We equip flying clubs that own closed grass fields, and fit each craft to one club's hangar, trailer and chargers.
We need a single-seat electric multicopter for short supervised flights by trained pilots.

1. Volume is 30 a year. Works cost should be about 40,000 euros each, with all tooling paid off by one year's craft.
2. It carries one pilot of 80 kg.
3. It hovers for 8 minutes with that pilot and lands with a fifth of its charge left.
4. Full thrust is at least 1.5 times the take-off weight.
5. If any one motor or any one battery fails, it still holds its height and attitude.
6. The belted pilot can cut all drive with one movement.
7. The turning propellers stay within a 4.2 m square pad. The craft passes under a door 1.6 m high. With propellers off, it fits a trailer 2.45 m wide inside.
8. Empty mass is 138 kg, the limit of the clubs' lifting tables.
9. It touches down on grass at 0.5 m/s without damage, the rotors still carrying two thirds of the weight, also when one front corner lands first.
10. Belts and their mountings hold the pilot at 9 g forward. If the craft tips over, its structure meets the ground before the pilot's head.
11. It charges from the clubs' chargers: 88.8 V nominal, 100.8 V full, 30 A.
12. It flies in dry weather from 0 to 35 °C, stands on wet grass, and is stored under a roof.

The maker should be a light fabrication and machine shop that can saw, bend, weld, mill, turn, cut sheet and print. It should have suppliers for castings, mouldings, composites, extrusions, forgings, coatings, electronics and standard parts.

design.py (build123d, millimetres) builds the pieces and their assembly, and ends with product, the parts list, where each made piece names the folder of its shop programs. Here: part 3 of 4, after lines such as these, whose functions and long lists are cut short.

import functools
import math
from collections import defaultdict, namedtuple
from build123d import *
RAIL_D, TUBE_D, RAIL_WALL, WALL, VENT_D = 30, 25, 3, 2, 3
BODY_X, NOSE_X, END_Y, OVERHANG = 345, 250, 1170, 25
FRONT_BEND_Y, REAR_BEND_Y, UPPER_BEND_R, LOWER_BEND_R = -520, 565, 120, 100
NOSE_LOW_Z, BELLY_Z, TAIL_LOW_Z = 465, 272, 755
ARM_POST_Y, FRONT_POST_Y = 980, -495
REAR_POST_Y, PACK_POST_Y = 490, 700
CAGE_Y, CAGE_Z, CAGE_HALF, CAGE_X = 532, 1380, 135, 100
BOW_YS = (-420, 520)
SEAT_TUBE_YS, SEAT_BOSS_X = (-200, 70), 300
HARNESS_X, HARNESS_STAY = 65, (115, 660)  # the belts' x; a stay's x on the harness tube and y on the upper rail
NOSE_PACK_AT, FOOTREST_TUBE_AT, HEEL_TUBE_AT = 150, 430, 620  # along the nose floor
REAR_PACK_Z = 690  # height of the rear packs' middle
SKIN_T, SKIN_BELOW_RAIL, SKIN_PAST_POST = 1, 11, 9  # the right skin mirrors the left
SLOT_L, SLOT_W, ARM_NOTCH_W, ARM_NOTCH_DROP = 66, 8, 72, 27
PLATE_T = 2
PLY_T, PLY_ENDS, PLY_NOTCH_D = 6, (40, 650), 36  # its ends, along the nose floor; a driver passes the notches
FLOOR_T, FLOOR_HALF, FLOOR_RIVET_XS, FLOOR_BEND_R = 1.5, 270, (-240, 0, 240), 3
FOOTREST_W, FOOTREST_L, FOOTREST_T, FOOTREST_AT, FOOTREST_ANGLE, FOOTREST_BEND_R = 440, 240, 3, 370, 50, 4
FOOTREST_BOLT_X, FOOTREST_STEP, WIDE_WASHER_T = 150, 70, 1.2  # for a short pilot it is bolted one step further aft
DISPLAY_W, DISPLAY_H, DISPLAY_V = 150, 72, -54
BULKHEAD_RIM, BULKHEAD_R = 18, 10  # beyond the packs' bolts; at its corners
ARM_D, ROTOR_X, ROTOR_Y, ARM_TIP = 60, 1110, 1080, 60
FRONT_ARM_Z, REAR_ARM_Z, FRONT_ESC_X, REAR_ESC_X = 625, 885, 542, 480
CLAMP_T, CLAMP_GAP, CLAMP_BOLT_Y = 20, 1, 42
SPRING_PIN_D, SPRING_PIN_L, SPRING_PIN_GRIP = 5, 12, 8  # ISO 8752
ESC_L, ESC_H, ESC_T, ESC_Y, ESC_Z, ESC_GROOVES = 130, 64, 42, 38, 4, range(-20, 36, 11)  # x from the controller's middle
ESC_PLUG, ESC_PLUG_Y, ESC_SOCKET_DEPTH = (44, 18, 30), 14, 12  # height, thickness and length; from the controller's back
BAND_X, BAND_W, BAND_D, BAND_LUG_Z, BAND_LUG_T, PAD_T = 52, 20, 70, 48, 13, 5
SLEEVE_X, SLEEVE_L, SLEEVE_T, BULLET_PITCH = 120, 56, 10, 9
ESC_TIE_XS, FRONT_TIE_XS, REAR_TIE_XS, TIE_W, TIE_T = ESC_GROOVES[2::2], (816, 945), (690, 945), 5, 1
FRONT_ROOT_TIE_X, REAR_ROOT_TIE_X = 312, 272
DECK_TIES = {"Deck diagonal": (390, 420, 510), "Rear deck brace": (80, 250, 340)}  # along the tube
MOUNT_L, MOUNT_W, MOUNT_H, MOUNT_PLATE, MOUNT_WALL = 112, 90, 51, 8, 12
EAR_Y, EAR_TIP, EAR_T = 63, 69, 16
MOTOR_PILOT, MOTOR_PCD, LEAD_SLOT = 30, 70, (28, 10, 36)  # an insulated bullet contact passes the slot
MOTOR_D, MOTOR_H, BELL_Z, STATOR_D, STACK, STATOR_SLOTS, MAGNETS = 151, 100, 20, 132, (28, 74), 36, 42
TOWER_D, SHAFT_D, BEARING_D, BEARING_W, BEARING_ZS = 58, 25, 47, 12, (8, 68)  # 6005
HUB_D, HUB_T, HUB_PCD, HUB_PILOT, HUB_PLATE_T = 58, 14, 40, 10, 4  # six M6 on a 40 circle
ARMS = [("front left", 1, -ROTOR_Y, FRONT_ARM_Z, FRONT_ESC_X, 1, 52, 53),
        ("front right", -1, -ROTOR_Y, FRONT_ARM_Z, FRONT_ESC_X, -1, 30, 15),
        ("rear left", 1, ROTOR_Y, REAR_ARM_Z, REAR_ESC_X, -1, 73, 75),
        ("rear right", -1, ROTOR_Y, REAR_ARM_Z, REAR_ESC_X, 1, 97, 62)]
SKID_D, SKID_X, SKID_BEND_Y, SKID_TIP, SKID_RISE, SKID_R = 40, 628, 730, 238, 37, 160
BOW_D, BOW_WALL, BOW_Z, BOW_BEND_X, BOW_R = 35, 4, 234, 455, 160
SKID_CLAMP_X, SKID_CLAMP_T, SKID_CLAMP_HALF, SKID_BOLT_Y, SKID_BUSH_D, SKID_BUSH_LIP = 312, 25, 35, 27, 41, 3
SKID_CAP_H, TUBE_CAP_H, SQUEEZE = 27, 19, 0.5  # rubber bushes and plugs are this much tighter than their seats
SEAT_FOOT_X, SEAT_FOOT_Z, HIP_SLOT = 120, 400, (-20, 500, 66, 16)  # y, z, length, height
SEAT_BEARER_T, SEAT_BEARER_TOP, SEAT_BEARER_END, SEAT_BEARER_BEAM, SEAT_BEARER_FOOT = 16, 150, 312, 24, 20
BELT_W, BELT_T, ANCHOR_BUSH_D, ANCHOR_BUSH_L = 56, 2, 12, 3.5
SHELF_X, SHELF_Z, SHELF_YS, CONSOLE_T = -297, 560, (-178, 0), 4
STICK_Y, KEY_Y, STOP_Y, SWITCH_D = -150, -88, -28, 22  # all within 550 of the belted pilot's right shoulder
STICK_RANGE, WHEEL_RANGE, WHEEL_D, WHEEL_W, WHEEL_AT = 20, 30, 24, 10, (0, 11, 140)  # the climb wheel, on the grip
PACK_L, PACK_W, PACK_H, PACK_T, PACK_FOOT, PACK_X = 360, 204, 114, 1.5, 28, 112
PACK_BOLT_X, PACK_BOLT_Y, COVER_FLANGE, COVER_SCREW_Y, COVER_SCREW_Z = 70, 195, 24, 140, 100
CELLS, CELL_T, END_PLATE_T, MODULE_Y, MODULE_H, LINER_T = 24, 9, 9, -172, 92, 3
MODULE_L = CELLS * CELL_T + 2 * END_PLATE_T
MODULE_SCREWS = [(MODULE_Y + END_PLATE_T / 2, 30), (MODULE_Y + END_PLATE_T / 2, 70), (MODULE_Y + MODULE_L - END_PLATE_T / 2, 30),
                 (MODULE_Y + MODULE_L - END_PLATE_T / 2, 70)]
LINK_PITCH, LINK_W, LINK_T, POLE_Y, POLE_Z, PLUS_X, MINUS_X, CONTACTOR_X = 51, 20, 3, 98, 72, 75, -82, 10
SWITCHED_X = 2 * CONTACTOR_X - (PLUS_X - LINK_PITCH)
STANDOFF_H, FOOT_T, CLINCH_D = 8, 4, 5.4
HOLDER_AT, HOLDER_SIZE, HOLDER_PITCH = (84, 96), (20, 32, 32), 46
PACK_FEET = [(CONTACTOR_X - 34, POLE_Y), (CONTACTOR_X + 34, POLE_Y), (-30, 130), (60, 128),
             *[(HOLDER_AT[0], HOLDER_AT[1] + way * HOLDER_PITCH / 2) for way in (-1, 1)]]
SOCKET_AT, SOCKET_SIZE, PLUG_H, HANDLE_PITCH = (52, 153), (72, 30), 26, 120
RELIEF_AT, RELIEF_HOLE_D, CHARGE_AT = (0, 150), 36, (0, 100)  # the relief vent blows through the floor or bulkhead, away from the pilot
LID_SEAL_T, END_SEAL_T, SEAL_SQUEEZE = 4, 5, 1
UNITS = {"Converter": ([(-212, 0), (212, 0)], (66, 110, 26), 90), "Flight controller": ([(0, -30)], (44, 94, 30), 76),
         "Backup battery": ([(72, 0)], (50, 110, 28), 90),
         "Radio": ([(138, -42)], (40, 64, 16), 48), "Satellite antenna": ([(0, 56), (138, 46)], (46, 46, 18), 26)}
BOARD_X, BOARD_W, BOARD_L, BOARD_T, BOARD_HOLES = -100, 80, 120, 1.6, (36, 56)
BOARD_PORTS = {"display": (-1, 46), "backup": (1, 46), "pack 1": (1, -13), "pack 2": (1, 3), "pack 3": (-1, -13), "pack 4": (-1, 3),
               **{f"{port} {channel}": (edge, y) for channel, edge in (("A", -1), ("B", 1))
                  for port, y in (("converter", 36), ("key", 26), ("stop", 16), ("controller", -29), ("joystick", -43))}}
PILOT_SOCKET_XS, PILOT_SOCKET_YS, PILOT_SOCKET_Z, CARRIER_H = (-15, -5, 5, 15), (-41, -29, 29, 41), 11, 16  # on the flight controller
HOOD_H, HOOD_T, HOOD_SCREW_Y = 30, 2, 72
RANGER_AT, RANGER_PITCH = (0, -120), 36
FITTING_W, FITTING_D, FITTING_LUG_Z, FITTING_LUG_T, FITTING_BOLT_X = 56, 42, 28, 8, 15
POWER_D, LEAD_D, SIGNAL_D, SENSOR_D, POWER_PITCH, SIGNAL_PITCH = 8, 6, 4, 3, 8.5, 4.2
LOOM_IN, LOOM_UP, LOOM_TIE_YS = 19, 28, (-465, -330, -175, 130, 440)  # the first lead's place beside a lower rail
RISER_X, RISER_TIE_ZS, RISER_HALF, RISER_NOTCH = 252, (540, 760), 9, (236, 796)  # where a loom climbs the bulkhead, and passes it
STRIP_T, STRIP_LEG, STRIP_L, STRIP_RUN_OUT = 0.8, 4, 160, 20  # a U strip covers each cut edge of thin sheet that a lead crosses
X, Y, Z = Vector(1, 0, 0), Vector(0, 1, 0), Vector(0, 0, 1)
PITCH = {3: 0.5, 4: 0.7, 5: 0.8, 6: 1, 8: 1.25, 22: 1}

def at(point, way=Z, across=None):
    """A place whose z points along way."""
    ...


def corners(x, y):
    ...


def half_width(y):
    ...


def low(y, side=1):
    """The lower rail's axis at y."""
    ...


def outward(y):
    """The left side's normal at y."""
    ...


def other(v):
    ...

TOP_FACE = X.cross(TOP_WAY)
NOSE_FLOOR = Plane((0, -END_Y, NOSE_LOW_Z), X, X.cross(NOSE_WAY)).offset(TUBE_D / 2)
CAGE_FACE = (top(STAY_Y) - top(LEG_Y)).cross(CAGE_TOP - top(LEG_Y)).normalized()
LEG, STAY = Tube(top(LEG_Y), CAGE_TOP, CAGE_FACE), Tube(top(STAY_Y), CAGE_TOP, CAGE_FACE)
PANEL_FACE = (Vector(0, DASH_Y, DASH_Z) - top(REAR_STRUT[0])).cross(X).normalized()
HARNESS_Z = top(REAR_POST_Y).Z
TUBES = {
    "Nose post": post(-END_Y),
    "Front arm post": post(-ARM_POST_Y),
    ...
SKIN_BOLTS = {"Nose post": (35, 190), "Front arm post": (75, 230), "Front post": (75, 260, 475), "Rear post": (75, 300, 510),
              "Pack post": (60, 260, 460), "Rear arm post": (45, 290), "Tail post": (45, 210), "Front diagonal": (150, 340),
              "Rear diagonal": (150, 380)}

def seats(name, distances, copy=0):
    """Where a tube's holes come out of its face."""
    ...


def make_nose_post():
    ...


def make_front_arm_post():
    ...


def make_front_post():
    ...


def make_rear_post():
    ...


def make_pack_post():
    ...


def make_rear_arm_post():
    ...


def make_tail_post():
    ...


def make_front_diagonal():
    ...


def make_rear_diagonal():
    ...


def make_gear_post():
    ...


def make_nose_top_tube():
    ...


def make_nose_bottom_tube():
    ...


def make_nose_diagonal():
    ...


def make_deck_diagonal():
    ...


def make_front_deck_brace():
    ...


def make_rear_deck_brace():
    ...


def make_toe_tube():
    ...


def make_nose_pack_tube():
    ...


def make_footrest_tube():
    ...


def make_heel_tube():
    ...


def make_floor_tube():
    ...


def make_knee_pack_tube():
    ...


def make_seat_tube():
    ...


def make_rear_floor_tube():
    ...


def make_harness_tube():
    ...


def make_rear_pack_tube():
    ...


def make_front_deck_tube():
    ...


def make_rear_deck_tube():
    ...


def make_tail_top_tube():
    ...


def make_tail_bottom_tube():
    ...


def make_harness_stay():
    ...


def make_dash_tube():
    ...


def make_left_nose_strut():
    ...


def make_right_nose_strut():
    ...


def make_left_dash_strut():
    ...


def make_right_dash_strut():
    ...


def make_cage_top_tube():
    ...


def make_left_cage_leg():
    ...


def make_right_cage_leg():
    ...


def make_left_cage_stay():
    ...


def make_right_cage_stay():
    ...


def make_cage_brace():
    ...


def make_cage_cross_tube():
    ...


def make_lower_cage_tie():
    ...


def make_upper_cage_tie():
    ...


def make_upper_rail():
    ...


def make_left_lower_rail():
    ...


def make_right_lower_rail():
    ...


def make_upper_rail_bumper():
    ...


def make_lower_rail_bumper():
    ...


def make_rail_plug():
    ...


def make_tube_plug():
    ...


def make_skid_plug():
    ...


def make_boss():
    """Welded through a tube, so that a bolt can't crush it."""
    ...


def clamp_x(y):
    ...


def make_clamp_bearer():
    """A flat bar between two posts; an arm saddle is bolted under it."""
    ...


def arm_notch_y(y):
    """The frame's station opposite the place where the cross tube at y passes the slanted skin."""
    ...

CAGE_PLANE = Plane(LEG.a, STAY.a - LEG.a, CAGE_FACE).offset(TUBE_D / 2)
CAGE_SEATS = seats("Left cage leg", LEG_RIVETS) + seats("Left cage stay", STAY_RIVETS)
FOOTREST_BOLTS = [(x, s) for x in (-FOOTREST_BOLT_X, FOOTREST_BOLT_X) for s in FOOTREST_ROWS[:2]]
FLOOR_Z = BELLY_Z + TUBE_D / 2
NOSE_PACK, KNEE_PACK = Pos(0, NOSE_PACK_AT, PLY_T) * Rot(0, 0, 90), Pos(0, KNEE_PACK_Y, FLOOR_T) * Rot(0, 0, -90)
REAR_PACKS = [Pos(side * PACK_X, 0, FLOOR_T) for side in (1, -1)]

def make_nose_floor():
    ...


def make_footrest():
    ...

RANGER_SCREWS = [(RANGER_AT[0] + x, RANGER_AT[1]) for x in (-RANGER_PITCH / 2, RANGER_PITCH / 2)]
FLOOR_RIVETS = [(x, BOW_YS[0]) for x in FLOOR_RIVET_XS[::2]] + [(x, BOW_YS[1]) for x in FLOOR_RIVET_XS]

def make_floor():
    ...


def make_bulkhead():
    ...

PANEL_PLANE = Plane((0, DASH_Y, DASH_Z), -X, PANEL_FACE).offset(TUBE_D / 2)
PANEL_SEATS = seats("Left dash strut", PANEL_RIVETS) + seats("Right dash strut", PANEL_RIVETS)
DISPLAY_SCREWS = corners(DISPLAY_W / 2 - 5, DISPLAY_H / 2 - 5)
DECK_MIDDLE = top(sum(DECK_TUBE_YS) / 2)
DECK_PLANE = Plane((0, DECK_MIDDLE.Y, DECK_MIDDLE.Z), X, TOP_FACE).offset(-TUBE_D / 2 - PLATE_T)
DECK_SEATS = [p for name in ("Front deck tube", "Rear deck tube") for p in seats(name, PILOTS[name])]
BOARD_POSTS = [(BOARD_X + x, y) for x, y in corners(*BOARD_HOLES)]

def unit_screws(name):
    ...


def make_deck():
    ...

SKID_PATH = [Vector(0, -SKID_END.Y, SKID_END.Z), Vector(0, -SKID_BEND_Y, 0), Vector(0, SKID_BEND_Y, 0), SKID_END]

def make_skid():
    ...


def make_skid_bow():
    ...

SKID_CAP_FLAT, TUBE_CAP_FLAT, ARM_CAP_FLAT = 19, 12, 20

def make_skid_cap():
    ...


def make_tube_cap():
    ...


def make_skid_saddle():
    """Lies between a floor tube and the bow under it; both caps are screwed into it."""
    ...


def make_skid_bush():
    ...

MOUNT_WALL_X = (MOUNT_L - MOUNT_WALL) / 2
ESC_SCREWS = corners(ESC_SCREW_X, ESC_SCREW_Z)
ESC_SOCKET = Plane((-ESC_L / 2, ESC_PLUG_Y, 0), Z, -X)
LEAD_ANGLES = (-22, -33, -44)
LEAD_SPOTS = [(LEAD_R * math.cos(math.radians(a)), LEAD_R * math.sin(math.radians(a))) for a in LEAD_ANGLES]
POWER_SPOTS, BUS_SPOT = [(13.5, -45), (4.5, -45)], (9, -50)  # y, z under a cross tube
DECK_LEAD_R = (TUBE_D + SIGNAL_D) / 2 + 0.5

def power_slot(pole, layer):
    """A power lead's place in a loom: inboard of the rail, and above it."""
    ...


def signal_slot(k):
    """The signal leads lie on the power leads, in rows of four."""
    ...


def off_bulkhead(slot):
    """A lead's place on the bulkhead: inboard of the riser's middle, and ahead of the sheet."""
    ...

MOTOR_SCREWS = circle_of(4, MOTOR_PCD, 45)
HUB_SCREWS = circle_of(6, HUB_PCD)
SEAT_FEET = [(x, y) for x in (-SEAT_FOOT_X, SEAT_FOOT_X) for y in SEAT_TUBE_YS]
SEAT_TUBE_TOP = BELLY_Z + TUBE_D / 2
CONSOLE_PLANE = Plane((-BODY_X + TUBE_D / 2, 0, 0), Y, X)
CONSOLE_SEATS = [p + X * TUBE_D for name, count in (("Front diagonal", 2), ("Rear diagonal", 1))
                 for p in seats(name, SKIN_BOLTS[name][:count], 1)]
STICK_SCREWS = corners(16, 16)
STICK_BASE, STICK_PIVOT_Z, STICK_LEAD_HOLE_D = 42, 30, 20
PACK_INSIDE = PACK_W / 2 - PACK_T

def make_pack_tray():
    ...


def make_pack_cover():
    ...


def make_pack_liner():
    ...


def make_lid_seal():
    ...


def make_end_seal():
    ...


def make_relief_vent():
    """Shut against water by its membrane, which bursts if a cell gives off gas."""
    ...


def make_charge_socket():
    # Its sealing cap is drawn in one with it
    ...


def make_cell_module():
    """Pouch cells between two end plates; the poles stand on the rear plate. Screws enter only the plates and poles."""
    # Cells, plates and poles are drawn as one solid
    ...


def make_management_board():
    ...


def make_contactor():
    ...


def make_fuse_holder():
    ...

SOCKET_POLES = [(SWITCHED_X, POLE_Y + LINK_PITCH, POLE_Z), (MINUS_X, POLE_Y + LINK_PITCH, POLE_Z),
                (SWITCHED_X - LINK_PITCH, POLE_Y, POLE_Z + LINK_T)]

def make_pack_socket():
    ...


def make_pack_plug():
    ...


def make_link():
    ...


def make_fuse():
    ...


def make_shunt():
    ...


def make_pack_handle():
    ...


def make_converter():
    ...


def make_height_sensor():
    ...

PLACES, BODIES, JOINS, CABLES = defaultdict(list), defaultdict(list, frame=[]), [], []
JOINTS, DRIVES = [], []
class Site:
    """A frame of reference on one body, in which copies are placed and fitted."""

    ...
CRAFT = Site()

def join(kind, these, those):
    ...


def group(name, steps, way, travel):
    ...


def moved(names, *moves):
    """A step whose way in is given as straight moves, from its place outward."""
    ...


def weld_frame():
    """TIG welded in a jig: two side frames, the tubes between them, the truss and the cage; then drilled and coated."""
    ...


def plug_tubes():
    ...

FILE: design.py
def fit_skids():
    skids = CRAFT.put("Skid", *[Pos(side * SKID_X, 0, SKID_D / 2) for side in (1, -1)])
    bows = CRAFT.put("Skid bow", *[Pos(0, y, BOW_Z) for y in BOW_YS])
    join("weld", bows, skids)
    spots = [(side * SKID_CLAMP_X, y) for y in BOW_YS for side in (1, -1)]
    bushes = CRAFT.put("Skid bush", *[at((x, y, BOW_Z), X) for x, y in spots])
    saddles = CRAFT.put("Skid saddle", *[at((x, y, BOW_Z), X, Y) for x, y in spots])
    tops = CRAFT.put("Tube cap", *[at((x, y, BELLY_Z), X, Y) for x, y in spots])
    caps = CRAFT.put("Skid cap", *[at((x, y, BOW_Z), X, -Y) for x, y in spots])
    for k in range(len(spots)):
        join("clamp", [saddles[k], tops[k]], ["Floor tube-1" if k < 2 else "Rear floor tube-1"])
        join("press", [bushes[k]], [bows[k // 2]])
    bolts = lambda z: [(x, y + way * SKID_BOLT_Y, z) for x, y in spots for way in (-1, 1)]
    gear = [{"put": skids[:1]}, CRAFT.step(bows, Z), CRAFT.step(skids[1:], -Z), {"put": bushes, "in_place": "opened"},
            CRAFT.step(saddles, Z), CRAFT.step(caps, -Z),
            CRAFT.fasten("Cap screw M6x30", bolts(BOW_Z - SKID_CAP_FLAT), -Z)]
    screws = CRAFT.put("Cap screw M6x25", *map(Pos, bolts(BELLY_Z + TUBE_CAP_FLAT)))
    pins = CRAFT.put("Spring pin", *[at((x, y, BELLY_Z + TUBE_CAP_H), -Z) for x, y in spots])
    for pin, cap in zip(pins, tops):
        join("press", [pin], [cap])
    for end, bend in (SKID_PATH[:2], SKID_PATH[:1:-1]):
        gear.append(CRAFT.fasten("Skid plug", [end + (side * SKID_X, 0, SKID_D / 2) for side in (1, -1)], end - bend))
        for plug, skid in zip(gear[-1]["put"], skids):
            join("press", [plug], [skid])
    return [*group("skid gear", gear, -Z, 100), CRAFT.step(tops, Z, 300), CRAFT.step(screws + pins, Z, 300)]


NOSE, FLOOR = Site(NOSE_FLOOR.location), Site(Pos(0, 0, FLOOR_Z))
REAR = Site(Plane((0, PACK_POST_Y - TUBE_D / 2, REAR_PACK_Z), X, -Y).location)
PACKS = [NOSE.within(NOSE_PACK), FLOOR.within(KNEE_PACK), *map(REAR.within, REAR_PACKS)]


def stick_on(site, piece, sheet, place, way):
    """A self-adhesive strip, pushed onto the edge of a sheet."""
    strip = site.put(piece, place)
    join("glue", strip, sheet)
    return site.step(strip, way, 150)


def fit_bulkhead():
    sheet, (x, z) = REAR.put("Bulkhead"), RISER_NOTCH
    steps = [{"put": sheet}]
    for side in (1, -1):
        foot = Pos(side * (FLOOR_HALF - BULKHEAD_R - STRIP_L / 2), -PACK_BOLT_Y - BULKHEAD_RIM, FLOOR_T / 2)
        ledge = at((side * x, z - REAR_PACK_Z, FLOOR_T / 2), Z * side, X * side)
        steps += [stick_on(REAR, "Edge strip", sheet, foot, -Y), stick_on(REAR, "Ledge strip", sheet, ledge, X * side + Y)]
    return group("bulkhead with strips", steps, REAR.way(Z), 100)


def fit_floors():
    under = FLOOR.put("Height sensor", at((*RANGER_AT, 0), -Z, X))
    plate = [{"put": FLOOR.put("Floor")}, FLOOR.step(under, -Z),
             FLOOR.fasten("Button screw M3x8", [(*p, FLOOR_T) for p in RANGER_SCREWS], Z)]
    plate += [stick_on(FLOOR, "Edge strip", plate[0]["put"], at((side * FLOOR_HALF, y, FLOOR_T / 2), Z, Y * side), X * side)
              for side in (1, -1) for y in (KEY_Y, *CROSSING_YS)]
    return [moved(NOSE.put("Nose floor"), NOSE.way(0, 0, 5), Vector(0, 700, 60), Z * 1200), *group("floor with sensor", plate, Z, 100),
            NOSE.fasten("Heel rivet", [(x, HEEL_TUBE_AT, PLY_T + FLOOR_T) for x in FLOOR_RIVET_XS], Z),
            FLOOR.fasten("Floor rivet", [(*p, FLOOR_T) for p in FLOOR_RIVETS], Z), *fit_bulkhead()]


def build_cover(pack):
    under = PACK_H - PACK_T
    cover = pack.put("Pack cover", Pos(0, 0, under))
    seals = [pack.step(pack.put("Lid seal", Pos(0, 0, under - LID_SEAL_T)), -Z, 130),
             *[pack.step(pack.put("End seal", at((0, way * (PACK_L / 2 - PACK_T), 0), -Y * way, X * way)), -Z, 130) for way in (-1, 1)]]
    join("glue", [seal for step in seals for seal in step["put"]], cover)  # self-adhesive
    return [{"put": cover}, pack.step(pack.put("Pack handle", Pos(0, 0, PACK_H)), Z),
            pack.fasten("Button screw M5x10", [(x, 0, under) for x in (-HANDLE_PITCH / 2, HANDLE_PITCH / 2)], -Z),
            pack.fasten("Charge socket", [(*CHARGE_AT, PACK_H)], Z), pack.fasten("Switch nut", [(*CHARGE_AT, under)], -Z), *seals]


def build_pack(pack, name):
    tray, module, management = pack.put("Pack tray"), pack.put("Cell module"), pack.put("Management board", Pos(0, 0, PACK_T + MODULE_H))
    liner = pack.put("Pack liner", Pos(0, MODULE_Y + MODULE_L / 2, PACK_T))
    join("glue", management, module)  # sold bonded to it
    join("glue", liner, tray)
    standoffs = pack.fasten("Standoff M4", PACK_FEET, Z)
    nuts = [pack.fasten("Clinch nut", [(side * PACK_INSIDE, y, COVER_SCREW_Z) for y in (-COVER_SCREW_Y, COVER_SCREW_Y)], -X * side)
            for side in (-1, 1)]
    join("press", [copy for step in (standoffs, *nuts) for copy in step["put"]], tray)
    pole = lambda x, y=POLE_Y: Vector(x, y, POLE_Z)
    middle = POLE_Y + LINK_PITCH / 2
    poles = [pole(PLUS_X), pole(PLUS_X - LINK_PITCH), pole(MINUS_X), *map(Vector, SOCKET_POLES)]
    links = [*pack.put("Link", Pos(pole(PLUS_X - LINK_PITCH / 2))), *pack.put("Fuse", at(pole(SWITCHED_X, middle), Z, Y)),
             *pack.put("Shunt", at(pole(MINUS_X, middle), Z, Y))]
    steps = [{"put": tray}, standoffs, *nuts, pack.step(pack.put("Relief vent", Pos(*RELIEF_AT)), -Z),
             pack.fasten("Switch nut", [(*RELIEF_AT, PACK_T)], Z),
             pack.step(pack.put("Contactor") + pack.put("Pack socket") + pack.put("Fuse holder"), Z, 120),
             pack.fasten("Button screw M4x10", [(*p, STANDOFF_H + FOOT_T) for p in PACK_FEET], Z),
             pack.step(liner, Z, 120), pack.step(module + management, Z, 120)]
    steps += [pack.fasten("Button screw M4x10", [(side * PACK_W / 2, y, z) for y, z in MODULE_SCREWS], X * side) for side in (-1, 1)]
    steps += [pack.step(links, Z), pack.step(pack.put("Fuse", Pos(pole(SWITCHED_X - LINK_PITCH / 2) + Z * LINK_T)), Z),
              pack.fasten("Cap screw M6x12", [p + Z * LINK_T for p in poles], Z),
              pack.fasten("Cap screw M6x16", [pole(SWITCHED_X) + Z * 2 * LINK_T], Z),
              *group(f"{name} cover", build_cover(pack), pack.way(Z), 130)]
    steps += [pack.fasten("Button screw M4x6", [(side * (PACK_W / 2 + PACK_T), y, COVER_SCREW_Z) for y in (-COVER_SCREW_Y, COVER_SCREW_Y)],
                          X * side) for side in (-1, 1)]
    return {"group": name, "steps": steps}


def fit_packs():
    """The packs stay in the craft, and are charged there."""
    steps = []
    for k, (pack, aside) in enumerate(zip(PACKS, ([Y * 750], [], [-Z * 80, -Y * 500], [-Z * 80, -Y * 500]))):
        name = f"pack {k + 1}"
        plug = pack.put("Pack plug", Pos(*SOCKET_AT, PACK_H + 2))
        join("press", plug, [f"Pack socket-{k + 1}"])
        screws = pack.fasten("Button screw M8x25", [(*p, 2 * PACK_T) for p in corners(PACK_BOLT_X, PACK_BOLT_Y)], Z, 30)
        steps += [build_pack(pack, name), moved([f"@{name}"], pack.way(0, 0, 10), *aside, Z * 1200),
                  screws if k else moved(screws["put"], pack.way(0, 0, 220), *aside, Z * 1200),
                  moved(plug, pack.way(0, 0, 50), *aside, Z * 1200)]
    bolts = [(x, y, PLY_T + FOOTREST_T) for x, y in FOOTREST_BOLTS]
    return [*steps, moved(NOSE.put("Footrest", Pos(0, 0, PLY_T)), NOSE.way(0, 0, 5), Vector(0, 400, 160), Z * 1200),
            NOSE.fasten("Button screw M5x20", bolts, Z), NOSE.fasten("Wide washer", FOOTREST_BOLTS, -Z),
            NOSE.fasten("Locknut M5", [(*p, -WIDE_WASHER_T) for p in FOOTREST_BOLTS], -Z)]


def fit_cross_tube(piece, y, z):
    beam = CRAFT.within(Pos(0, y, z))
    xs = (clamp_x(y), -clamp_x(y))
    tube, saddles = beam.put(piece), beam.put("Arm saddle", *[at((x, 0, 0), X, Y) for x in xs])
    caps = beam.put("Arm cap", *[at((x, 0, 0), X, -Y) for x in xs])
    pins = beam.fasten("Spring pin", [(x, 0, ARM_D / 2 + SPRING_PIN_GRIP) for x in xs], -Z)
    for saddle, pin in zip(saddles, pins["put"]):
        join("press", [pin], [saddle])
    screws = [(x, way * CLAMP_BOLT_Y, -ARM_CAP_FLAT) for x in xs for way in (-1, 1)]
    return [{"group": piece, "steps": [{"put": tube}, beam.step(saddles, Z), {**pins, "from": Z}]}, moved([f"@{piece}"], -Z * 2, X * 1600),
            *[moved([cap], -Z * 40, X * x) for x, cap in zip(xs, caps)], beam.fasten("Cap screw M8x80", screws, -Z, 300)]


def arm_site(side, y, z, esc_x):
    """On the tube's axis between an arm's two controllers, with x outboard."""
    return Site(Pos(side * esc_x, y, z) * Rot(0, 0, 90 - 90 * side))


def controller_site(arm, way):
    return arm.within(Pos(0, way * ESC_Y, ESC_Z) * Rot(90 - 90 * way, 0, 0))


def sleeve_site(arm, way):
    """A phase connector's inboard end on the tube; z points outboard, and x up the tube's side."""
    angle = math.radians(LEAD_ANGLES[1])
    out = Vector(0, way * math.cos(angle), math.sin(angle))
    return arm.within(at(X * SLEEVE_X + out * (ARM_D + SLEEVE_T) / 2, X, X.cross(out) * way))


def build_motor(half, name, axis):
    """A mount half with its motor; half is the mount's own frame."""
    mount = half.put("Motor mount")
    pin = half.fasten("Spring pin", [(MOUNT_WALL_X, 0, ARM_D / 2 + SPRING_PIN_GRIP)], -Z)
    join("press", pin["put"], mount)
    fixed = half.within(Pos(0, 0, MOUNT_H))
    rotor = fixed.within(Location(), name)
    seats_z = [Pos(0, 0, z) for z in BEARING_ZS]
    base, stator, winding = fixed.put("Motor base"), fixed.put("Motor stator"), fixed.put("Motor winding")
    outer = fixed.put("Bearing outer ring", *seats_z)
    turning = rotor.within(axis)
    bell, magnets, shaft = turning.put("Motor bell"), turning.put("Motor magnets"), turning.put("Motor shaft")
    inner = turning.put("Bearing inner ring", *seats_z)
    JOINTS.append({"name": name, "type": "hinge", "on": half.body, "moves": name, "at": fixed.point(0, 0, MOTOR_H / 2), "axis": Z})
    DRIVES.append({"joint": name, "by": [*base, *shaft], "rated": 22, "peak": 44, "speed": 18000})  # 0.22 N m/A at 100 and 200 A; 3000 rpm
    steps = [{"put": mount}, pin, half.step(base + stator + winding + outer + bell + magnets + shaft + inner, Z),
             half.fasten("Cap screw M6x16", [(x, y, MOUNT_H - MOUNT_PLATE) for x, y in MOTOR_SCREWS], -Z)]
    return mount, group(f"{name} motor", steps, half.way(Z), 60)

def fit_arm(name, side, y, z, esc_x, hand, upper_angle, lower_angle):
    arm, tip, tube = arm_site(side, y, z, esc_x), ROTOR_X - esc_x, ["Front cross tube-1" if y < 0 else "Rear cross tube-1"]
    steps = [arm.fasten("Arm plug", [(tip + ARM_TIP, 0, 0)], X)]
    join("press", steps[-1]["put"], tube)
    leads = []
    for way, outer, inner in ((1, "Rear band", "Front band"), (-1, "Front band", "Rear band")):
        case, bands = controller_site(arm, way), arm.put(outer) + arm.put(inner, Rot(0, 0, 180))
        controller, plug = case.put("Controller"), case.put("Controller plug", ESC_SOCKET.location)
        join("clamp", bands, tube)
        join("press", plug, controller)
        half = [{"put": controller}, case.step(bands, -Y), case.fasten("Button screw M4x10", [(x, -PAD_T, z) for x, z in ESC_SCREWS], -Y)]
        steps += group(f"{name} {outer.lower()}", half, arm.way(Y * way), 60)
        leads += [arm.step(plug, -X, 30), arm.step(sleeve_site(arm, way).put("Phase connector"), Y * way)]
    steps += [arm.fasten(piece, [(x, way * BAND_LUG_T, z) for x, z in corners(BAND_X, BAND_LUG_Z)], Y * way)
              for piece, way in (("Cap screw M5x35", -1), ("Locknut M5", 1))]
    propellers = []
    for way, level, angle in ((1, "upper", upper_angle), (-1, "lower", lower_angle)):
        half = arm.within(Pos(tip, 0, 0) * Rot(90 - 90 * way, 0, 0))
        turn = Rot(0, 0, way * angle)
        mount, fitting = build_motor(half, f"{name} {level}", turn)
        join("clamp", mount, tube)
        steps += fitting
        hub = half.within(Pos(0, 0, MOUNT_H + MOTOR_H) * turn, f"{name} {level}")
        blades = hub.put(f"{'Anticlockwise' if hand * way > 0 else 'Clockwise'} {level} propeller",
                         Pos(0, 0, HUB_T / 2) * Rot(90 - 90 * way, 0, 0))
        propellers += [hub.step(blades, Z, 40), hub.step(hub.put("Propeller plate", Pos(0, 0, HUB_T)), Z),
                       hub.fasten("Cap screw M6x30", [(*p, HUB_T + HUB_PLATE_T) for p in HUB_SCREWS], Z)]
    steps += [arm.fasten("Cap screw M5x25", [(tip + x, -way * EAR_Y, way * (CLAMP_GAP / 2 + EAR_T)) for x in (-MOUNT_WALL_X, MOUNT_WALL_X)],
                         Z * way, 27) for way in (1, -1)]
    ties = arm.put("Arm tie", *[Pos(x - esc_x, 0, 0) for x in (FRONT_TIE_XS if y < 0 else REAR_TIE_XS)])
    join("tie", ties, tube)
    ties += arm.put("Controller tie", *[Pos(x, 0, 0) for x in ESC_TIE_XS])
    return [*steps, *leads, {"put": ties, "in_place": "tied"}], propellers


DECK = Site(DECK_PLANE.location)
PANEL = Site(PANEL_PLANE.location)


def fit_avionics():
    plate = DECK.put("Deck")
    posts = DECK.fasten("Standoff M3", BOARD_POSTS, Z)
    join("press", posts["put"], plate)
    steps = [{"put": plate}, posts,
             DECK.step([copy for name, (spots, _, _) in UNITS.items() for copy in DECK.put(name, *[Pos(*p, PLATE_T) for p in spots])], Z),
             DECK.fasten("Button screw M3x8", [p for name in UNITS for p in unit_screws(name)], -Z),
             DECK.step(DECK.put("Arming board", Pos(BOARD_X, 0, STANDOFF_H)), Z),
             DECK.fasten("Button screw M3x8", [(*p, STANDOFF_H + BOARD_T) for p in BOARD_POSTS], Z),
             DECK.step(DECK.put("Board hood", Pos(BOARD_X, 0, PLATE_T)), Z),
             DECK.fasten("Sheet screw", [(BOARD_X, y) for y in (-HOOD_SCREW_Y, HOOD_SCREW_Y)], -Z)]
    steps = [*group("avionics deck", steps, -TOP_FACE, 100),
             CRAFT.fasten("Plate rivet", [p - TOP_FACE * PLATE_T for p in DECK_SEATS], -TOP_FACE)]
    panel = [{"put": PANEL.put("Panel")}, PANEL.step(PANEL.put("Display", Pos(0, DISPLAY_V, 0)), -Z),
             PANEL.fasten("Button screw M3x8", [(x, y + DISPLAY_V, PLATE_T) for x, y in DISPLAY_SCREWS], Z)]
    steps += [*group("instrument panel", panel, PANEL_FACE, 100),
              CRAFT.fasten("Plate rivet", [p + PANEL_FACE * PLATE_T for p in PANEL_SEATS], PANEL_FACE)]
    crown = CRAFT.within(Pos(0, CAGE_Y, CAGE_Z))
    halves = crown.put("Top fitting", Location(), Rot(0, 0, 180))
    bolts = corners(FITTING_BOLT_X, FITTING_LUG_Z)
    return [*steps, crown.step(halves[:1], Y, 30), crown.step(halves[1:], -Y),
            crown.step(crown.put("Radio antenna", Pos(0, FITTING_LUG_T, -FITTING_LUG_Z)), -Z, 40),
            crown.fasten("Button screw M4x25", [(x, -FITTING_LUG_T, z) for x, z in bolts], -Y),
            crown.fasten("Locknut M4", [(x, FITTING_LUG_T + 2 * (z < 0), z) for x, z in bolts], Y, 15)]


SHELF = Site(Pos(SHELF_X, 0, SHELF_Z))


def fit_console():
    stick = SHELF.within(Pos(0, STICK_Y, 0))
    hand = stick.within(Pos(0, 0, STICK_PIVOT_Z), "stick")
    thumb = hand.within(at(WHEEL_AT, X), "climb wheel")
    base, grip, wheel = stick.put("Joystick base"), hand.put("Joystick grip"), thumb.put("Climb wheel")
    JOINTS.append({"name": "stick", "type": "ball", "on": "frame", "moves": hand.body, "at": hand.place.position, "axis": Z,
                   "range": [-STICK_RANGE, STICK_RANGE], "holds_by": base + grip})
    JOINTS.append({"name": "climb", "type": "hinge", "on": hand.body, "moves": thumb.body, "at": thumb.place.position, "axis": X,
                   "range": [-WHEEL_RANGE, WHEEL_RANGE], "holds_by": grip + wheel})
    console = [{"put": CRAFT.put("Console", CONSOLE_PLANE.location)}, stick.step(base + grip + wheel, Z),
               stick.fasten("Button screw M3x10", [(*p, -CONSOLE_T) for p in STICK_SCREWS], -Z),
               SHELF.step(SHELF.put("Key switch", Pos(0, KEY_Y, 0)) + SHELF.put("Stop button", Pos(0, STOP_Y, 0)), Z),
               SHELF.fasten("Switch nut", [(0, y, -CONSOLE_T) for y in (KEY_Y, STOP_Y)], -Z, 50)]
    return [{"group": "joystick console", "steps": console}, moved(["@joystick console"], X * 18, Z * 900)]


def fit_skins():
    """Each skin slides on along the cross tubes and is bolted through the posts; three bolts also hold the console."""
    steps, nuts = [], []
    ways_out = {"Nose post": [-Y * 300], "Rear post": [-Y * 60, Z * 1200], "Pack post": [Y * 100, -Z * 900], "Rear arm post": [-Z * 900],
                "Tail post": [Y * 300]}
    for k, (side, piece) in enumerate(((1, "Left skin"), (-1, "Right skin"))):
        flip = other if side < 0 else Vector
        skin = CRAFT.put(piece, at((side * (BODY_X + TUBE_D / 2) - SKIN_T * (side < 0), 0, 0), X, Y))
        lined = [{"put": skin}]
        for y, z in ((-ROTOR_Y, FRONT_ARM_Z), (ROTOR_Y, REAR_ARM_Z)):
            station, face = arm_notch_y(y), flip(outward(y))
            middle = Vector(side * half_width(station), station, z - ARM_NOTCH_DROP) + face * (TUBE_D + SKIN_T) / 2
            lined.append(stick_on(CRAFT, "Notch strip", skin, at(middle, face, Z.cross(face)), Z))
        steps += group(f"{piece.lower()} with strips", lined, X * side, 1000)
        for name, distances in SKIN_BOLTS.items():
            face, places = TUBES[name][k].face, []
            for p in seats(name, distances, k):
                console = p + X * TUBE_D in CONSOLE_SEATS
                steps.append(CRAFT.fasten("Button screw M4x40" if console else "Button screw M4x35", [p + face * SKIN_T], face, 50))
                places.append(at(p - face * (TUBE_D + CONSOLE_T * console), -face))
            nuts.append(moved(CRAFT.put("Locknut M4", *places), -face * (30 if name.endswith("post") else 80), *ways_out.get(name, [Z * 1200])))
        face = flip(CAGE_FACE)
        plate = CRAFT.put("Cage plate", at(flip(CAGE_PLANE.origin) + face * PLATE_T * (side < 0), face * side, flip(CAGE_PLANE.x_dir)))
        steps += [CRAFT.step(plate, face), CRAFT.fasten("Plate rivet", [flip(p) + face * PLATE_T for p in CAGE_SEATS], face)]
    return [*steps, *fit_console(), *nuts]


def fit_seat():
    under, foot_z = SEAT_FOOT_Z - SEAT_BEARER_BEAM, SEAT_TUBE_TOP + SEAT_BEARER_FOOT
    seat = [{"put": CRAFT.put("Seat")},
            CRAFT.step(CRAFT.put("Seat bearer", *[at((0, y + SEAT_BEARER_T / 2, SEAT_TUBE_TOP), -Y, X) for y in SEAT_TUBE_YS]), -Z),
            CRAFT.fasten("Button screw M8x40", [(*p, under) for p in SEAT_FEET], -Z)]
    front, rear = ([Vector(side * SEAT_BOSS_X, y, foot_z) for side in (1, -1)] for y in SEAT_TUBE_YS)
    shoulders = [copy for piece, side in (("Left shoulder belt", 1), ("Right shoulder belt", -1))
                 for copy in CRAFT.put(piece, Pos(side * HARNESS_X, REAR_POST_Y, HARNESS_Z))]
    join("tie", shoulders, ["Harness tube-1"])
    laps = [copy for piece, p in zip(("Left lap belt", "Right lap belt"), rear) for copy in CRAFT.put(piece, Pos(p))]
    return [{"group": "seat", "steps": seat}, moved(["@seat"], Z * 130, -Y * 50, Z * 1200), {"put": shoulders + laps, "in_place": "threaded"},
            CRAFT.fasten("Anchor bush", rear, Z, 1100),
            CRAFT.fasten("Button screw M8x40", [*front, *[p + Z * ANCHOR_BUSH_L for p in rear]], Z, 1100)]


def root_tie_x(y):
    return FRONT_ROOT_TIE_X if y < 0 else REAR_ROOT_TIE_X


def tie_leads():
    ties = CRAFT.put("Root tie", *[Pos(side * root_tie_x(y), y, z) for _, side, y, z, *_ in ARMS])
    join("tie", ties[:2], ["Front cross tube-1"])
    join("tie", ties[2:], ["Rear cross tube-1"])
    holds = [(CRAFT.put("Deck tie", *[TUBES[name][0].plane.location * Pos(x, 0, 0) * Rot(-90, 0, 0) for x in distances]), f"{name}-1")
             for name, distances in DECK_TIES.items()]
    holds += [(CRAFT.put("Loom tie", *[at(low(y, side), Z, Y * side) for y in LOOM_TIE_YS]), rail)
              for side, rail in ((1, "Left lower rail-1"), (-1, "Right lower rail-1"))]
    for copies, tube in holds:
        join("tie", copies, [tube])
        ties += copies
    risers = CRAFT.put("Riser tie", *[at((side * RISER_X, BULKHEAD_Y, z), -Y, Z) for side in (1, -1) for z in RISER_TIE_ZS])
    return {"put": ties + risers, "in_place": "tied"}


def fit_all():
    # Every machine screw that has no locknut goes in with medium thread locker, which is not listed as a join
    steps = [*weld_frame(), *plug_tubes(), *fit_skids(), *fit_cross_tube("Front cross tube", -ROTOR_Y, FRONT_ARM_Z),
             *fit_cross_tube("Rear cross tube", ROTOR_Y, REAR_ARM_Z), *fit_floors(), *fit_packs(), *fit_avionics(), *fit_skins(), *fit_seat()]
    arms = [fit_arm(*arm) for arm in ARMS]
    return [*steps, *[step for fitting, _ in arms for step in fitting], tie_leads(),
            *[step for _, propellers in arms for step in propellers]]


# ---------------------------------------------------------------- Cables

RED_LEAD, BLACK_LEAD, GREY_LEAD, WHITE_LEAD = "#b3261e plastic", "black rubber", "#77756f plastic", "#d8d4cc plastic"
CORNER = 5  # a corner's radius, in diameters
BULKHEAD_Y = PACK_POST_Y - TUBE_D / 2 - FLOOR_T
DROP_X, TURN_X, CROSSING_YS, OVER_PACKS_Z = 258, 200, (175, 385), 916
TERMINAL_PITCH, PLUG_PITCH = 11, 9
# The pack that feeds each arm's upper and lower motor. A pack's two motors lie diagonally opposite, and turn opposite ways.
FEEDS = {"front right": (0, 2), "front left": (1, 3), "rear left": (2, 0), "rear right": (3, 1)}
# Column and row of each lead's socket on the flight controller
PILOT_SOCKETS = {"front right upper": (0, 0), "front right lower": (1, 0), "front left lower": (2, 0), "front left upper": (3, 0),
                 "height sensor": (0, 1), "controller A": (1, 1), "radio": (3, 1), "controller B": (0, 2), "antenna 1": (2, 2),
                 "antenna 2": (3, 2), "rear right upper": (0, 3), "rear right lower": (1, 3), "rear left lower": (2, 3),
                 "rear left upper": (3, 3)}
# The signal leads in the left and the right loom; channel B keeps apart from channel A.
LOOMS = {1: ["front left upper", "front left lower", "pack 1", "pack 2", "joystick B", "key B", "stop B"],
         -1: ["front right upper", "front right lower", "display", "height sensor", "joystick A", "key A", "stop A"]}
# The leads that share a height over the deck, from the lowest up
DECK_LAYERS = [("display", "converter B", "antenna 2", "pack 2", "feed A", "rear right upper", "pack 3", "aerial"),
               ("front right lower", "backup", "pack 1", "controller A", "rear right lower"),
               ("controller B", "rear left upper", "antenna 1", "key A", "height sensor", "stop A", "stop B"),
               ("radio", "rear left lower", "front left lower", "pack 4"), ("front right upper", "key B"), ("joystick A", "joystick B"),
               ("front left upper",), ("feed B",)]


def cable(d, finish, route):
    """route: (body, point) at both ends and at each corner, which is rounded."""
    legs = [b - a for (_, a), (_, b) in zip(route, route[1:])]
    ways = [leg.normalized() for leg in legs]
    tangents = [0, *[CORNER * d * math.tan(math.radians(a.get_angle(b) / 2)) + 1 for a, b in zip(ways, ways[1:])], 0]
    room = [min(1, (leg.length - 1) / max(a + b, 1)) for leg, a, b in zip(legs, tangents, tangents[1:])]
    through = [[*route[0], ways[0]]]
    for k, (body, corner) in enumerate(route[1:-1]):
        tangent = tangents[k + 1] * min(room[k:k + 2])
        through += [[body, corner - ways[k] * tangent, ways[k]], [body, corner + ways[k + 1] * tangent, ways[k + 1]]]
    CABLES.append({"d": d, "finish": finish, "through": [*through, [*route[-1], ways[-1]]]})


def height_of(lead):
    return 39 + 4.5 * next(k for k, leads in enumerate(DECK_LAYERS) if lead in leads)


def into_board(lead):
    edge, y = BOARD_PORTS[lead]
    out, z = BOARD_X + edge * (BOARD_W / 2 + 22), STANDOFF_H + BOARD_T + 4
    return DECK.lead((out, y, height_of(lead)), (out, y, z), (BOARD_X + edge * BOARD_W / 2, y, z))


def into_controller(lead):
    column, row = PILOT_SOCKETS[lead]
    x, y = PILOT_SOCKET_XS[column], UNITS["Flight controller"][0][0][1] + PILOT_SOCKET_YS[row]
    return DECK.lead((x, y, height_of(lead)), (x, y, PLATE_T + PILOT_SOCKET_Z))


def beside_rail(side, slot, *ys):
    return CRAFT.lead(*[low(y, side) + Vector(-side * slot[0], 0, slot[1]) for y in ys])


def riser(side, slot, z):
    """From the lower rail up the bulkhead, to the height z."""
    inboard, ahead = off_bulkhead(slot)
    x, y = side * (RISER_X - inboard), BULKHEAD_Y - ahead
    return beside_rail(side, slot, BOW_YS[1] + 30 - ahead / 2) + CRAFT.lead((x, y, 440 + ahead / 2), (x, y, z))


def loom(lead, *ys):
    """A signal lead's way from ys beside a lower rail to its socket on the deck."""
    side = 1 if lead in LOOMS[1] else -1
    slot, into = signal_slot(LOOMS[side].index(lead)), into_controller if lead in PILOT_SOCKETS else into_board
    return beside_rail(side, slot, *ys) + riser(side, slot, DECK.point(0, BULKHEAD_Y - DECK_MIDDLE.Y, height_of(lead)).Z) + into(lead)


def crossing(side, pole, layer):
    """Aft over the floor, from the loom on this side to the other; the right one passes over the left."""
    first, last = (y - POWER_PITCH * pole for y in CROSSING_YS)
    z = FLOOR_Z + FLOOR_T + POWER_PITCH * (layer + 0.5 + 2 * (side < 0))
    return [*beside_rail(side, power_slot(pole, layer), first), *CRAFT.lead((side * 240, first + 20, z), (-side * 240, last - 20, z)),
            *beside_rail(-side, power_slot(1 - pole, layer), last)]


def into_plug(k, n, out):
    """The leads enter a pack's plug side by side; the first lies foremost, or outermost on a rear pack."""
    along = (-1, 1, 1, -1)[k] * PLUG_PITCH * (3 - n)
    spot = Vector(SOCKET_AT[0] + along, SOCKET_AT[1] + SOCKET_SIZE[1] / 2, PACK_H + 2 + PLUG_H / 2)
    return PACKS[k].lead(spot + Y * out, spot)


def out_of_controller(side, y, z, esc_x, way, spot, height):
    """From a controller's plug round to the underside of the tube, short of the root tie."""
    arm, start, grip = arm_site(side, y, z, esc_x), -ESC_L / 2 - ESC_PLUG[2], root_tie_x(y) - esc_x
    return arm.lead(*[(x, side * way * (ESC_Y + ESC_PLUG_Y), ESC_Z + height) for x in (start, start - 18)],
                    (grip + 22, side * way * spot[0], spot[1]))


def upper_feed(k, side, y, z, pole):
    """From under the cross tube to the pack on its own side."""
    dy, dz = POWER_SPOTS[pole]
    if y > 0:
        x, plug = side * (TURN_X + dy), into_plug(k, 2 + pole, OVER_PACKS_Z - REAR_PACK_Z - SOCKET_AT[1] - SOCKET_SIZE[1] / 2)
        return CRAFT.lead((x, y - dy, z + dz), (x, y - 90, z + dz), (x, y - 200, OVER_PACKS_Z),
                          (plug[0][1].X, PACK_POST_Y + 20, OVER_PACKS_Z)) + plug
    if side < 0:
        plug = into_plug(k, pole, 37 + PLUG_PITCH * pole)
        return CRAFT.lead((plug[0][1].X, y - dy, z + dz)) + plug
    slot, plug = power_slot(pole, 0), into_plug(k, 1 - pole, 55 - PLUG_PITCH * pole)
    return [*CRAFT.lead((side * DROP_X, y - dy, z + dz)), *beside_rail(side, slot, y + 50 - dy, FRONT_BEND_Y - 40 - 25 * pole),
            *CRAFT.lead((side * 285, FRONT_BEND_Y + 35 - 14 * pole, BELLY_Z + LOOM_UP + 4)), *plug]


def lower_feed(k, side, y, z, pole):
    """From under the cross tube, along the looms and over the floor, to the pack at the other end."""
    dy, dz = POWER_SPOTS[pole]
    if y < 0:
        plug = into_plug(k, 1 - pole, 0)[-1:]
        rise = riser(-side, power_slot(1 - pole, 1), OVER_PACKS_Z - 28 + POWER_PITCH * pole)
        (_, corner), spot = rise[-1], plug[0][1]
        return [*CRAFT.lead((side * DROP_X, y + dy, z + dz)), *beside_rail(side, power_slot(pole, 1), y + 60 + dy, FRONT_BEND_Y),
                *crossing(side, pole, 1), *rise, *CRAFT.lead((spot.X, corner.Y, corner.Z), (spot.X, spot.Y, corner.Z)), *plug]
    x, slot = side * (TURN_X - dy), power_slot(pole, 0)
    rise = riser(side, power_slot(1 - pole, 0), z + dz)
    route = [*CRAFT.lead((x, y + dy, z + dz), (x, y - 220, z + dz), (rise[-1][1].X, PACK_POST_Y + 60, z + dz)), *rise[::-1],
             *crossing(-side, pole, 0)[::-1]]
    if k == 0:
        return [*route, *beside_rail(-side, slot, FRONT_BEND_Y, -815 + 25 * pole),
                *NOSE.lead((-side * (249 - PLUG_PITCH * pole), 300, 15)), *into_plug(k, 5 + pole, 81 - PLUG_PITCH * pole)]
    return [*route, *beside_rail(-side, slot, -370 + 20 * pole), *CRAFT.lead((-side * 285, -402 + 12 * pole, BELLY_Z + LOOM_UP + 4)),
            *into_plug(k, 3 + pole, 60)]


def wire_motor(arm, way, level, tip):
    """Three phase leads from a controller to their connector, and on under the ties, round the mount's wall and through its slot."""
    sleeve = sleeve_site(arm, way)
    for k, (y, z) in enumerate(LEAD_SPOTS):
        out, high = ESC_Y + 20, level * (EAR_T + 10.5) + 6.1 * (1 - k)
        start, bullet, slot = ESC_Z + TERMINAL_PITCH * (1 - k), BULLET_PITCH * (1 - k), tip + 7 * level * (k - 1)
        cable(LEAD_D, WHITE_LEAD,
              arm.lead(*[(ESC_L / 2 + x, way * out, start) for x in (0, 12)]) + sleeve.lead((bullet, 0, -12), (bullet, 0, 0)))
        cable(LEAD_D, WHITE_LEAD, sleeve.lead((bullet, 0, SLEEVE_L), (bullet, 0, SLEEVE_L + 8))
              + arm.lead((SLEEVE_X + SLEEVE_L + 26, way * y, z), (tip - 150, way * y, z), (tip - 80, way * 51, high), (tip - 47, way * 51, high),
                         (slot, way * LEAD_SLOT[2], high - 10 * level), (slot, way * LEAD_SLOT[2], level * MOUNT_H)))


def wire_arm(name, side, y, z, esc_x, *_):
    """The forward controller drives the upper motor."""
    for way, level, feed, k in zip((-1, 1), ("upper", "lower"), (upper_feed, lower_feed), FEEDS[name]):
        wire_motor(arm_site(side, y, z, esc_x), side * way, -way, ROTOR_X - esc_x)
        for pole, (height, finish) in enumerate(((14, RED_LEAD), (-2, BLACK_LEAD))):
            start = out_of_controller(side, y, z, esc_x, way, POWER_SPOTS[pole], height)
            cable(POWER_D, GREY_LEAD if y < 0 else finish, start + feed(k, side, y, z, pole))
        lead, (dy, dz) = f"{name} {level}", BUS_SPOT
        if y < 0:
            route = CRAFT.lead((side * (DROP_X + 7), y + way * dy, z + dz)) + loom(lead, y + 90 + way * dy, FRONT_BEND_Y)
        else:
            x = side * (TURN_X - 40 - way * dy)
            route = CRAFT.lead((x, y + way * dy, z + dz), (x, y - 60, z + dz)) + DECK.lead((x, 160, height_of(lead))) + into_controller(lead)
        cable(SIGNAL_D, BLACK_LEAD, out_of_controller(side, y, z, esc_x, way, BUS_SPOT, -16) + route)


def under_tube(name, start, end):
    return Site(TUBES[name][0].plane.location).lead((start, -DECK_LEAD_R, 0), (end, -DECK_LEAD_R, 0))


def down_front_post(side, lead):
    return CRAFT.lead((side * 308, FRONT_POST_Y - 40, 690), (side * 312, FRONT_POST_Y - 25, 380)) + loom(lead, FRONT_POST_Y + 5)


def wire_packs():
    (x, y), (width, length, height), face = HOLDER_AT, HOLDER_SIZE, SOCKET_AT[1] - SOCKET_SIZE[1] / 2
    behind_cells, charge_z = MODULE_Y + MODULE_L + 4.5, PACK_H - 18
    for pack in PACKS:
        for route in ([(CONTACTOR_X, POLE_Y + 27, 30), (CONTACTOR_X, face - 1, 30)], [(30, -32, 100), (30, face, 100)],
                      [(0, -32, 100), (0, CHARGE_AT[1] - 10, 100)],
                      [(MINUS_X + 14, 124, 82), (-35, 124, 82), (-35, 160, 82), (-35, 160, POLE_Z - 10)],
                      [(SWITCHED_X, POLE_Y - 8, POLE_Z - 3), (SWITCHED_X, behind_cells, POLE_Z - 3), (55, behind_cells, 40), (58, y - 8, 30),
                       (x - width / 2, y - 8, 30)], [(x - 5, y + length / 2, 30), (x - 5, face, 30)]):
            cable(SENSOR_D, BLACK_LEAD, pack.lead(*route))
        for finish, route in ((RED_LEAD, [(x - 4, y, POLE_Z - 20), (x - 4, y, STANDOFF_H + height)]),
                              (RED_LEAD, [(x + 6, y + length / 2, 32), (x + 6, y + 32, 32), (x + 6, y + 32, charge_z),
                                          (45, CHARGE_AT[1], charge_z), (10, CHARGE_AT[1], charge_z)]),
                              (BLACK_LEAD, [(-10, CHARGE_AT[1], charge_z), (MINUS_X, POLE_Y, charge_z), (MINUS_X, POLE_Y, POLE_Z + 9)])):
            cable(SIGNAL_D, finish, pack.lead(*route))
    diagonal = under_tube("Deck diagonal", 90, DECK_TIES["Deck diagonal"][-1] + 110)
    cable(SIGNAL_D, WHITE_LEAD, into_plug(0, 3, 65)[::-1] + diagonal + down_front_post(1, "pack 1"))
    cable(SIGNAL_D, BLACK_LEAD, into_plug(1, 6, 125)[::-1] + CRAFT.lead((305, -375, 340)) + loom("pack 2", -355))
    for k, channel, (x, _) in zip((3, 2), "AB", UNITS["Converter"][0]):
        front, rise = -UNITS["Converter"][1][1] / 2, lambda lead: DECK.point(0, -285, height_of(lead)).Z - REAR_PACK_Z - SOCKET_AT[1] - 15
        cable(SIGNAL_D, BLACK_LEAD, into_plug(k, 4, rise(f"pack {k + 1}"))[::-1] + into_board(f"pack {k + 1}"))
        cable(SIGNAL_D, RED_LEAD, into_plug(k, 5, rise(f"feed {channel}"))[::-1]
              + DECK.lead((x, front - 20, height_of(f"feed {channel}")), (x, front - 20, 10), (x, front, 10)))


def wire_deck():
    (right, _), (left, _) = UNITS["Converter"][0]
    width, length, _ = UNITS["Converter"][1]
    y, z = BOARD_PORTS["converter A"][1], STANDOFF_H + BOARD_T + 4
    cable(SIGNAL_D, RED_LEAD, DECK.lead((right + width / 2, y, z), (BOARD_X - BOARD_W / 2, y, z)))
    cable(SIGNAL_D, RED_LEAD, DECK.lead((left, length / 2, 10), (left, length / 2 + 20, 10), (left, length / 2 + 20, height_of("converter B")))
          + into_board("converter B"))
    on_top = lambda name, y, lead: DECK.lead(*[(UNITS[name][0][0][0], UNITS[name][0][0][1] + y, z)
                                               for z in (PLATE_T + UNITS[name][1][2], height_of(lead))])
    cable(SIGNAL_D, RED_LEAD, on_top("Backup battery", 30, "backup") + into_board("backup"))
    for lead in ("controller A", "controller B"):
        cable(SIGNAL_D, BLACK_LEAD, into_controller(lead)[::-1] + into_board(lead))
    cable(SENSOR_D, BLACK_LEAD, on_top("Radio", 12, "radio") + into_controller("radio"))
    radius = UNITS["Satellite antenna"][1][0] / 2
    for lead, (x, y), way in zip(("antenna 1", "antenna 2"), UNITS["Satellite antenna"][0], (X, -Y)):
        foot = Vector(x, y, 9) + way * (radius + 13)
        cable(SENSOR_D, BLACK_LEAD, DECK.lead(foot - way * 13, foot, (foot.X, foot.Y, height_of(lead))) + into_controller(lead))
    foot = Vector(0, CAGE_Y + FITTING_LUG_T + 55, CAGE_Z - FITTING_LUG_Z - 34)
    behind_leg = [LEG.share(part) + Vector(-18, 14, -10) for part in (0.84, 0.3)]
    cable(SENSOR_D, BLACK_LEAD, CRAFT.lead(foot, foot - Z * 20, *behind_leg) + on_top("Radio", -12, "aerial")[::-1])


def wire_cockpit():
    brace = under_tube("Rear deck brace", DECK_TIES["Rear deck brace"][-1] + 25, DECK_TIES["Rear deck brace"][0] - 30)
    cable(SIGNAL_D, WHITE_LEAD, PANEL.lead((0, DISPLAY_V, -24), (0, DISPLAY_V, -60)) + CRAFT.lead((20, -730, 745)) + brace
          + down_front_post(-1, "display"))
    over_loom, on_floor = BELLY_Z + signal_slot(4)[1] + 6, FLOOR_Z + FLOOR_T + STRIP_T + SIGNAL_D / 2 + 0.5
    for name, y, depth in (("joystick", STICK_Y, 0), ("key", KEY_Y, 42), ("stop", STOP_Y, 42)):
        start = lambda x, z: SHELF.lead((x, y, -depth), (x, y, z - SHELF_Z))
        cable(SIGNAL_D, BLACK_LEAD, start(-4, over_loom + 10) + loom(f"{name} A", y + 45))
        cable(SIGNAL_D, BLACK_LEAD, start(4, on_floor) + CRAFT.lead((275, y, on_floor), (300, y + 10, over_loom)) + loom(f"{name} B", y + 45))
    x, y = RANGER_AT
    cable(SENSOR_D, BLACK_LEAD, CRAFT.lead((x, y, FLOOR_Z), (x, y, FLOOR_Z + 14), (-285, y, FLOOR_Z + 14), (-303, y + 10, over_loom - 10))
          + loom("height sensor", y + 40))


def lay_cables():
    for arm in ARMS:
        wire_arm(*arm)
    wire_packs()
    wire_deck()
    wire_cockpit()


def made(material, finish, *names, **more):
    return {name: {"folder": name.lower().replace(" ", "_"), "material": material, "finish": finish, **more} for name in names}


def bought(what, finish, material, grams, threads=(), **more):
    return {"bought": what, "finish": finish, "material": material, "grams": grams, **({"threads": list(threads)} if threads else {}),
            **more}


def tapped(d, points, way, depth, male=False, pitch=None):
    return [{"male": male, "d": d, "pitch": pitch or PITCH[d], "from": Vector(p), "to": Vector(p) + way * depth} for p in points]


def unit_threads(name):
    return tapped(3, [(0, way * UNITS[name][2] / 2) for way in (-1, 1)], Z, 8)


def placed(name, piece):
    return [place * piece for place in PLACES[name]]


TUBE_ALLOY, SHEET_ALLOY = "aluminium 6061-T6", "aluminium 5052-H32"
BLACK, BRIGHT, ORANGE = "#15171b paint", "aluminium", "#f0501e"
MOTOR = "outer-rotor brushless motor 151 x 100, 43 rpm/V, 100 V 200 A peak, N42SH magnets, on two sealed 6005 bearings"
MODULE = "lithium pouch cell module 24S 88.8 V 22 Ah 25 C, with protection board and thermistors"
JOYSTICK = "four-axis Hall joystick with twist and thumb wheel, two channels 12 V with CAN, spring-centred with detent"
HARNESS = "four-point harness, 56 mm webbing"

if __name__ == "__main__":
    order = fit_all()
    lay_cables()
    assembly = Compound(children=[
        *placed("Nose post", make_nose_post()),  # Nose post
        *placed("Front arm post", make_front_arm_post()),  # Front arm post
        *placed("Front post", make_front_post()),  # Front post
        *placed("Rear post", make_rear_post()),  # Rear post
        *placed("Pack post", make_pack_post()),  # Pack post
        *placed("Rear arm post", make_rear_arm_post()),  # Rear arm post
        *placed("Tail post", make_tail_post()),  # Tail post
        *placed("Front diagonal", make_front_diagonal()),  # Front diagonal
        *placed("Rear diagonal", make_rear_diagonal()),  # Rear diagonal
        *placed("Gear post", make_gear_post()),  # Gear post
        *placed("Nose top tube", make_nose_top_tube()),  # Nose top tube
        *placed("Nose bottom tube", make_nose_bottom_tube()),  # Nose bottom tube
        *placed("Nose diagonal", make_nose_diagonal()),  # Nose diagonal
        *placed("Deck diagonal", make_deck_diagonal()),  # Deck diagonal
        *placed("Front deck brace", make_front_deck_brace()),  # Front deck brace
        *placed("Rear deck brace", make_rear_deck_brace()),  # Rear deck brace
        *placed("Toe tube", make_toe_tube()),  # Toe tube
        *placed("Nose pack tube", make_nose_pack_tube()),  # Nose pack tube
        *placed("Footrest tube", make_footrest_tube()),  # Footrest tube
        *placed("Heel tube", make_heel_tube()),  # Heel tube
        *placed("Floor tube", make_floor_tube()),  # Floor tube
        *placed("Knee pack tube", make_knee_pack_tube()),  # Knee pack tube
        *placed("Seat tube", make_seat_tube()),  # Seat tube
        *placed("Rear floor tube", make_rear_floor_tube()),  # Rear floor tube
        *placed("Harness tube", make_harness_tube()),  # Harness tube
        *placed("Rear pack tube", make_rear_pack_tube()),  # Rear pack tube
        *placed("Front deck tube", make_front_deck_tube()),  # Front deck tube
        *placed("Rear deck tube", make_rear_deck_tube()),  # Rear deck tube
        *placed("Tail top tube", make_tail_top_tube()),  # Tail top tube
        *placed("Tail bottom tube", make_tail_bottom_tube()),  # Tail bottom tube
        *placed("Harness stay", make_harness_stay()),  # Harness stay
        *placed("Dash tube", make_dash_tube()),  # Dash tube
        *placed("Left nose strut", make_left_nose_strut()),  # Left nose strut
        *placed("Right nose strut", make_right_nose_strut()),  # Right nose strut
        *placed("Left dash strut", make_left_dash_strut()),  # Left dash strut
        *placed("Right dash strut", make_right_dash_strut()),  # Right dash strut
        *placed("Cage top tube", make_cage_top_tube()),  # Cage top tube
        *placed("Left cage leg", make_left_cage_leg()),  # Left cage leg
        *placed("Right cage leg", make_right_cage_leg()),  # Right cage leg
        *placed("Left cage stay", make_left_cage_stay()),  # Left cage stay
        *placed("Right cage stay", make_right_cage_stay()),  # Right cage stay
        *placed("Cage brace", make_cage_brace()),  # Cage brace
        *placed("Cage cross tube", make_cage_cross_tube()),  # Cage cross tube
        *placed("Lower cage tie", make_lower_cage_tie()),  # Lower cage tie
        *placed("Upper cage tie", make_upper_cage_tie()),  # Upper cage tie
        *placed("Upper rail", make_upper_rail()),  # Upper rail
        *placed("Left lower rail", make_left_lower_rail()),  # Left lower rail
        *placed("Clamp bearer", make_clamp_bearer()),  # Clamp bearer
        *placed("Right lower rail", make_right_lower_rail()),  # Right lower rail
        *placed("Boss", make_boss()),  # Boss
        *placed("Upper rail bumper", make_upper_rail_bumper()),  # Upper rail bumper
        *placed("Rail plug", make_rail_plug()),  # Rail plug
        *placed("Lower rail bumper", make_lower_rail_bumper()),  # Lower rail bumper
        *placed("Tube plug", make_tube_plug()),  # Tube plug
        *placed("Skid", make_skid()),  # Skid
        *placed("Skid bow", make_skid_bow()),  # Skid bow
        *placed("Skid bush", make_skid_bush()),  # Skid bush

        *placed("Skid saddle", make_skid_saddle()),  # Skid saddle
        *placed("Tube cap", make_tube_cap()),  # Tube cap
        *placed("Skid cap", make_skid_cap()),  # Skid cap
        *placed("Skid plug", make_skid_plug()),  # Skid plug
        *placed("Height sensor", make_height_sensor()),  # Height sensor
        *placed("Floor", make_floor()),  # Floor
        *placed("Nose floor", make_nose_floor()),  # Nose floor
        *placed("Bulkhead", make_bulkhead()),  # Bulkhead
        *placed("Pack plug", make_pack_plug()),  # Pack plug
        *placed("Pack tray", make_pack_tray()),  # Pack tray
        *placed("Cell module", make_cell_module()),  # Cell module
        *placed("Management board", make_management_board()),  # Management board
        *placed("Pack liner", make_pack_liner()),  # Pack liner
        *placed("Fuse", make_fuse()),  # Fuse
        *placed("Link", make_link()),  # Link
        *placed("Shunt", make_shunt()),  # Shunt
        *placed("Fuse holder", make_fuse_holder()),  # Fuse holder
        *placed("Relief vent", make_relief_vent()),  # Relief vent
        *placed("Contactor", make_contactor()),  # Contactor
        *placed("Pack socket", make_pack_socket()),  # Pack socket
        *placed("Pack cover", make_pack_cover()),  # Pack cover
        *placed("Pack handle", make_pack_handle()),  # Pack handle
        *placed("Charge socket", make_charge_socket()),  # Charge socket
        *placed("Lid seal", make_lid_seal()),  # Lid seal
        *placed("End seal", make_end_seal()),  # End seal
        *placed("Footrest", make_footrest()),  # Footrest
        *placed("Deck", make_deck()),  # Deck
        *placed("Converter", make_converter()),  # Converter
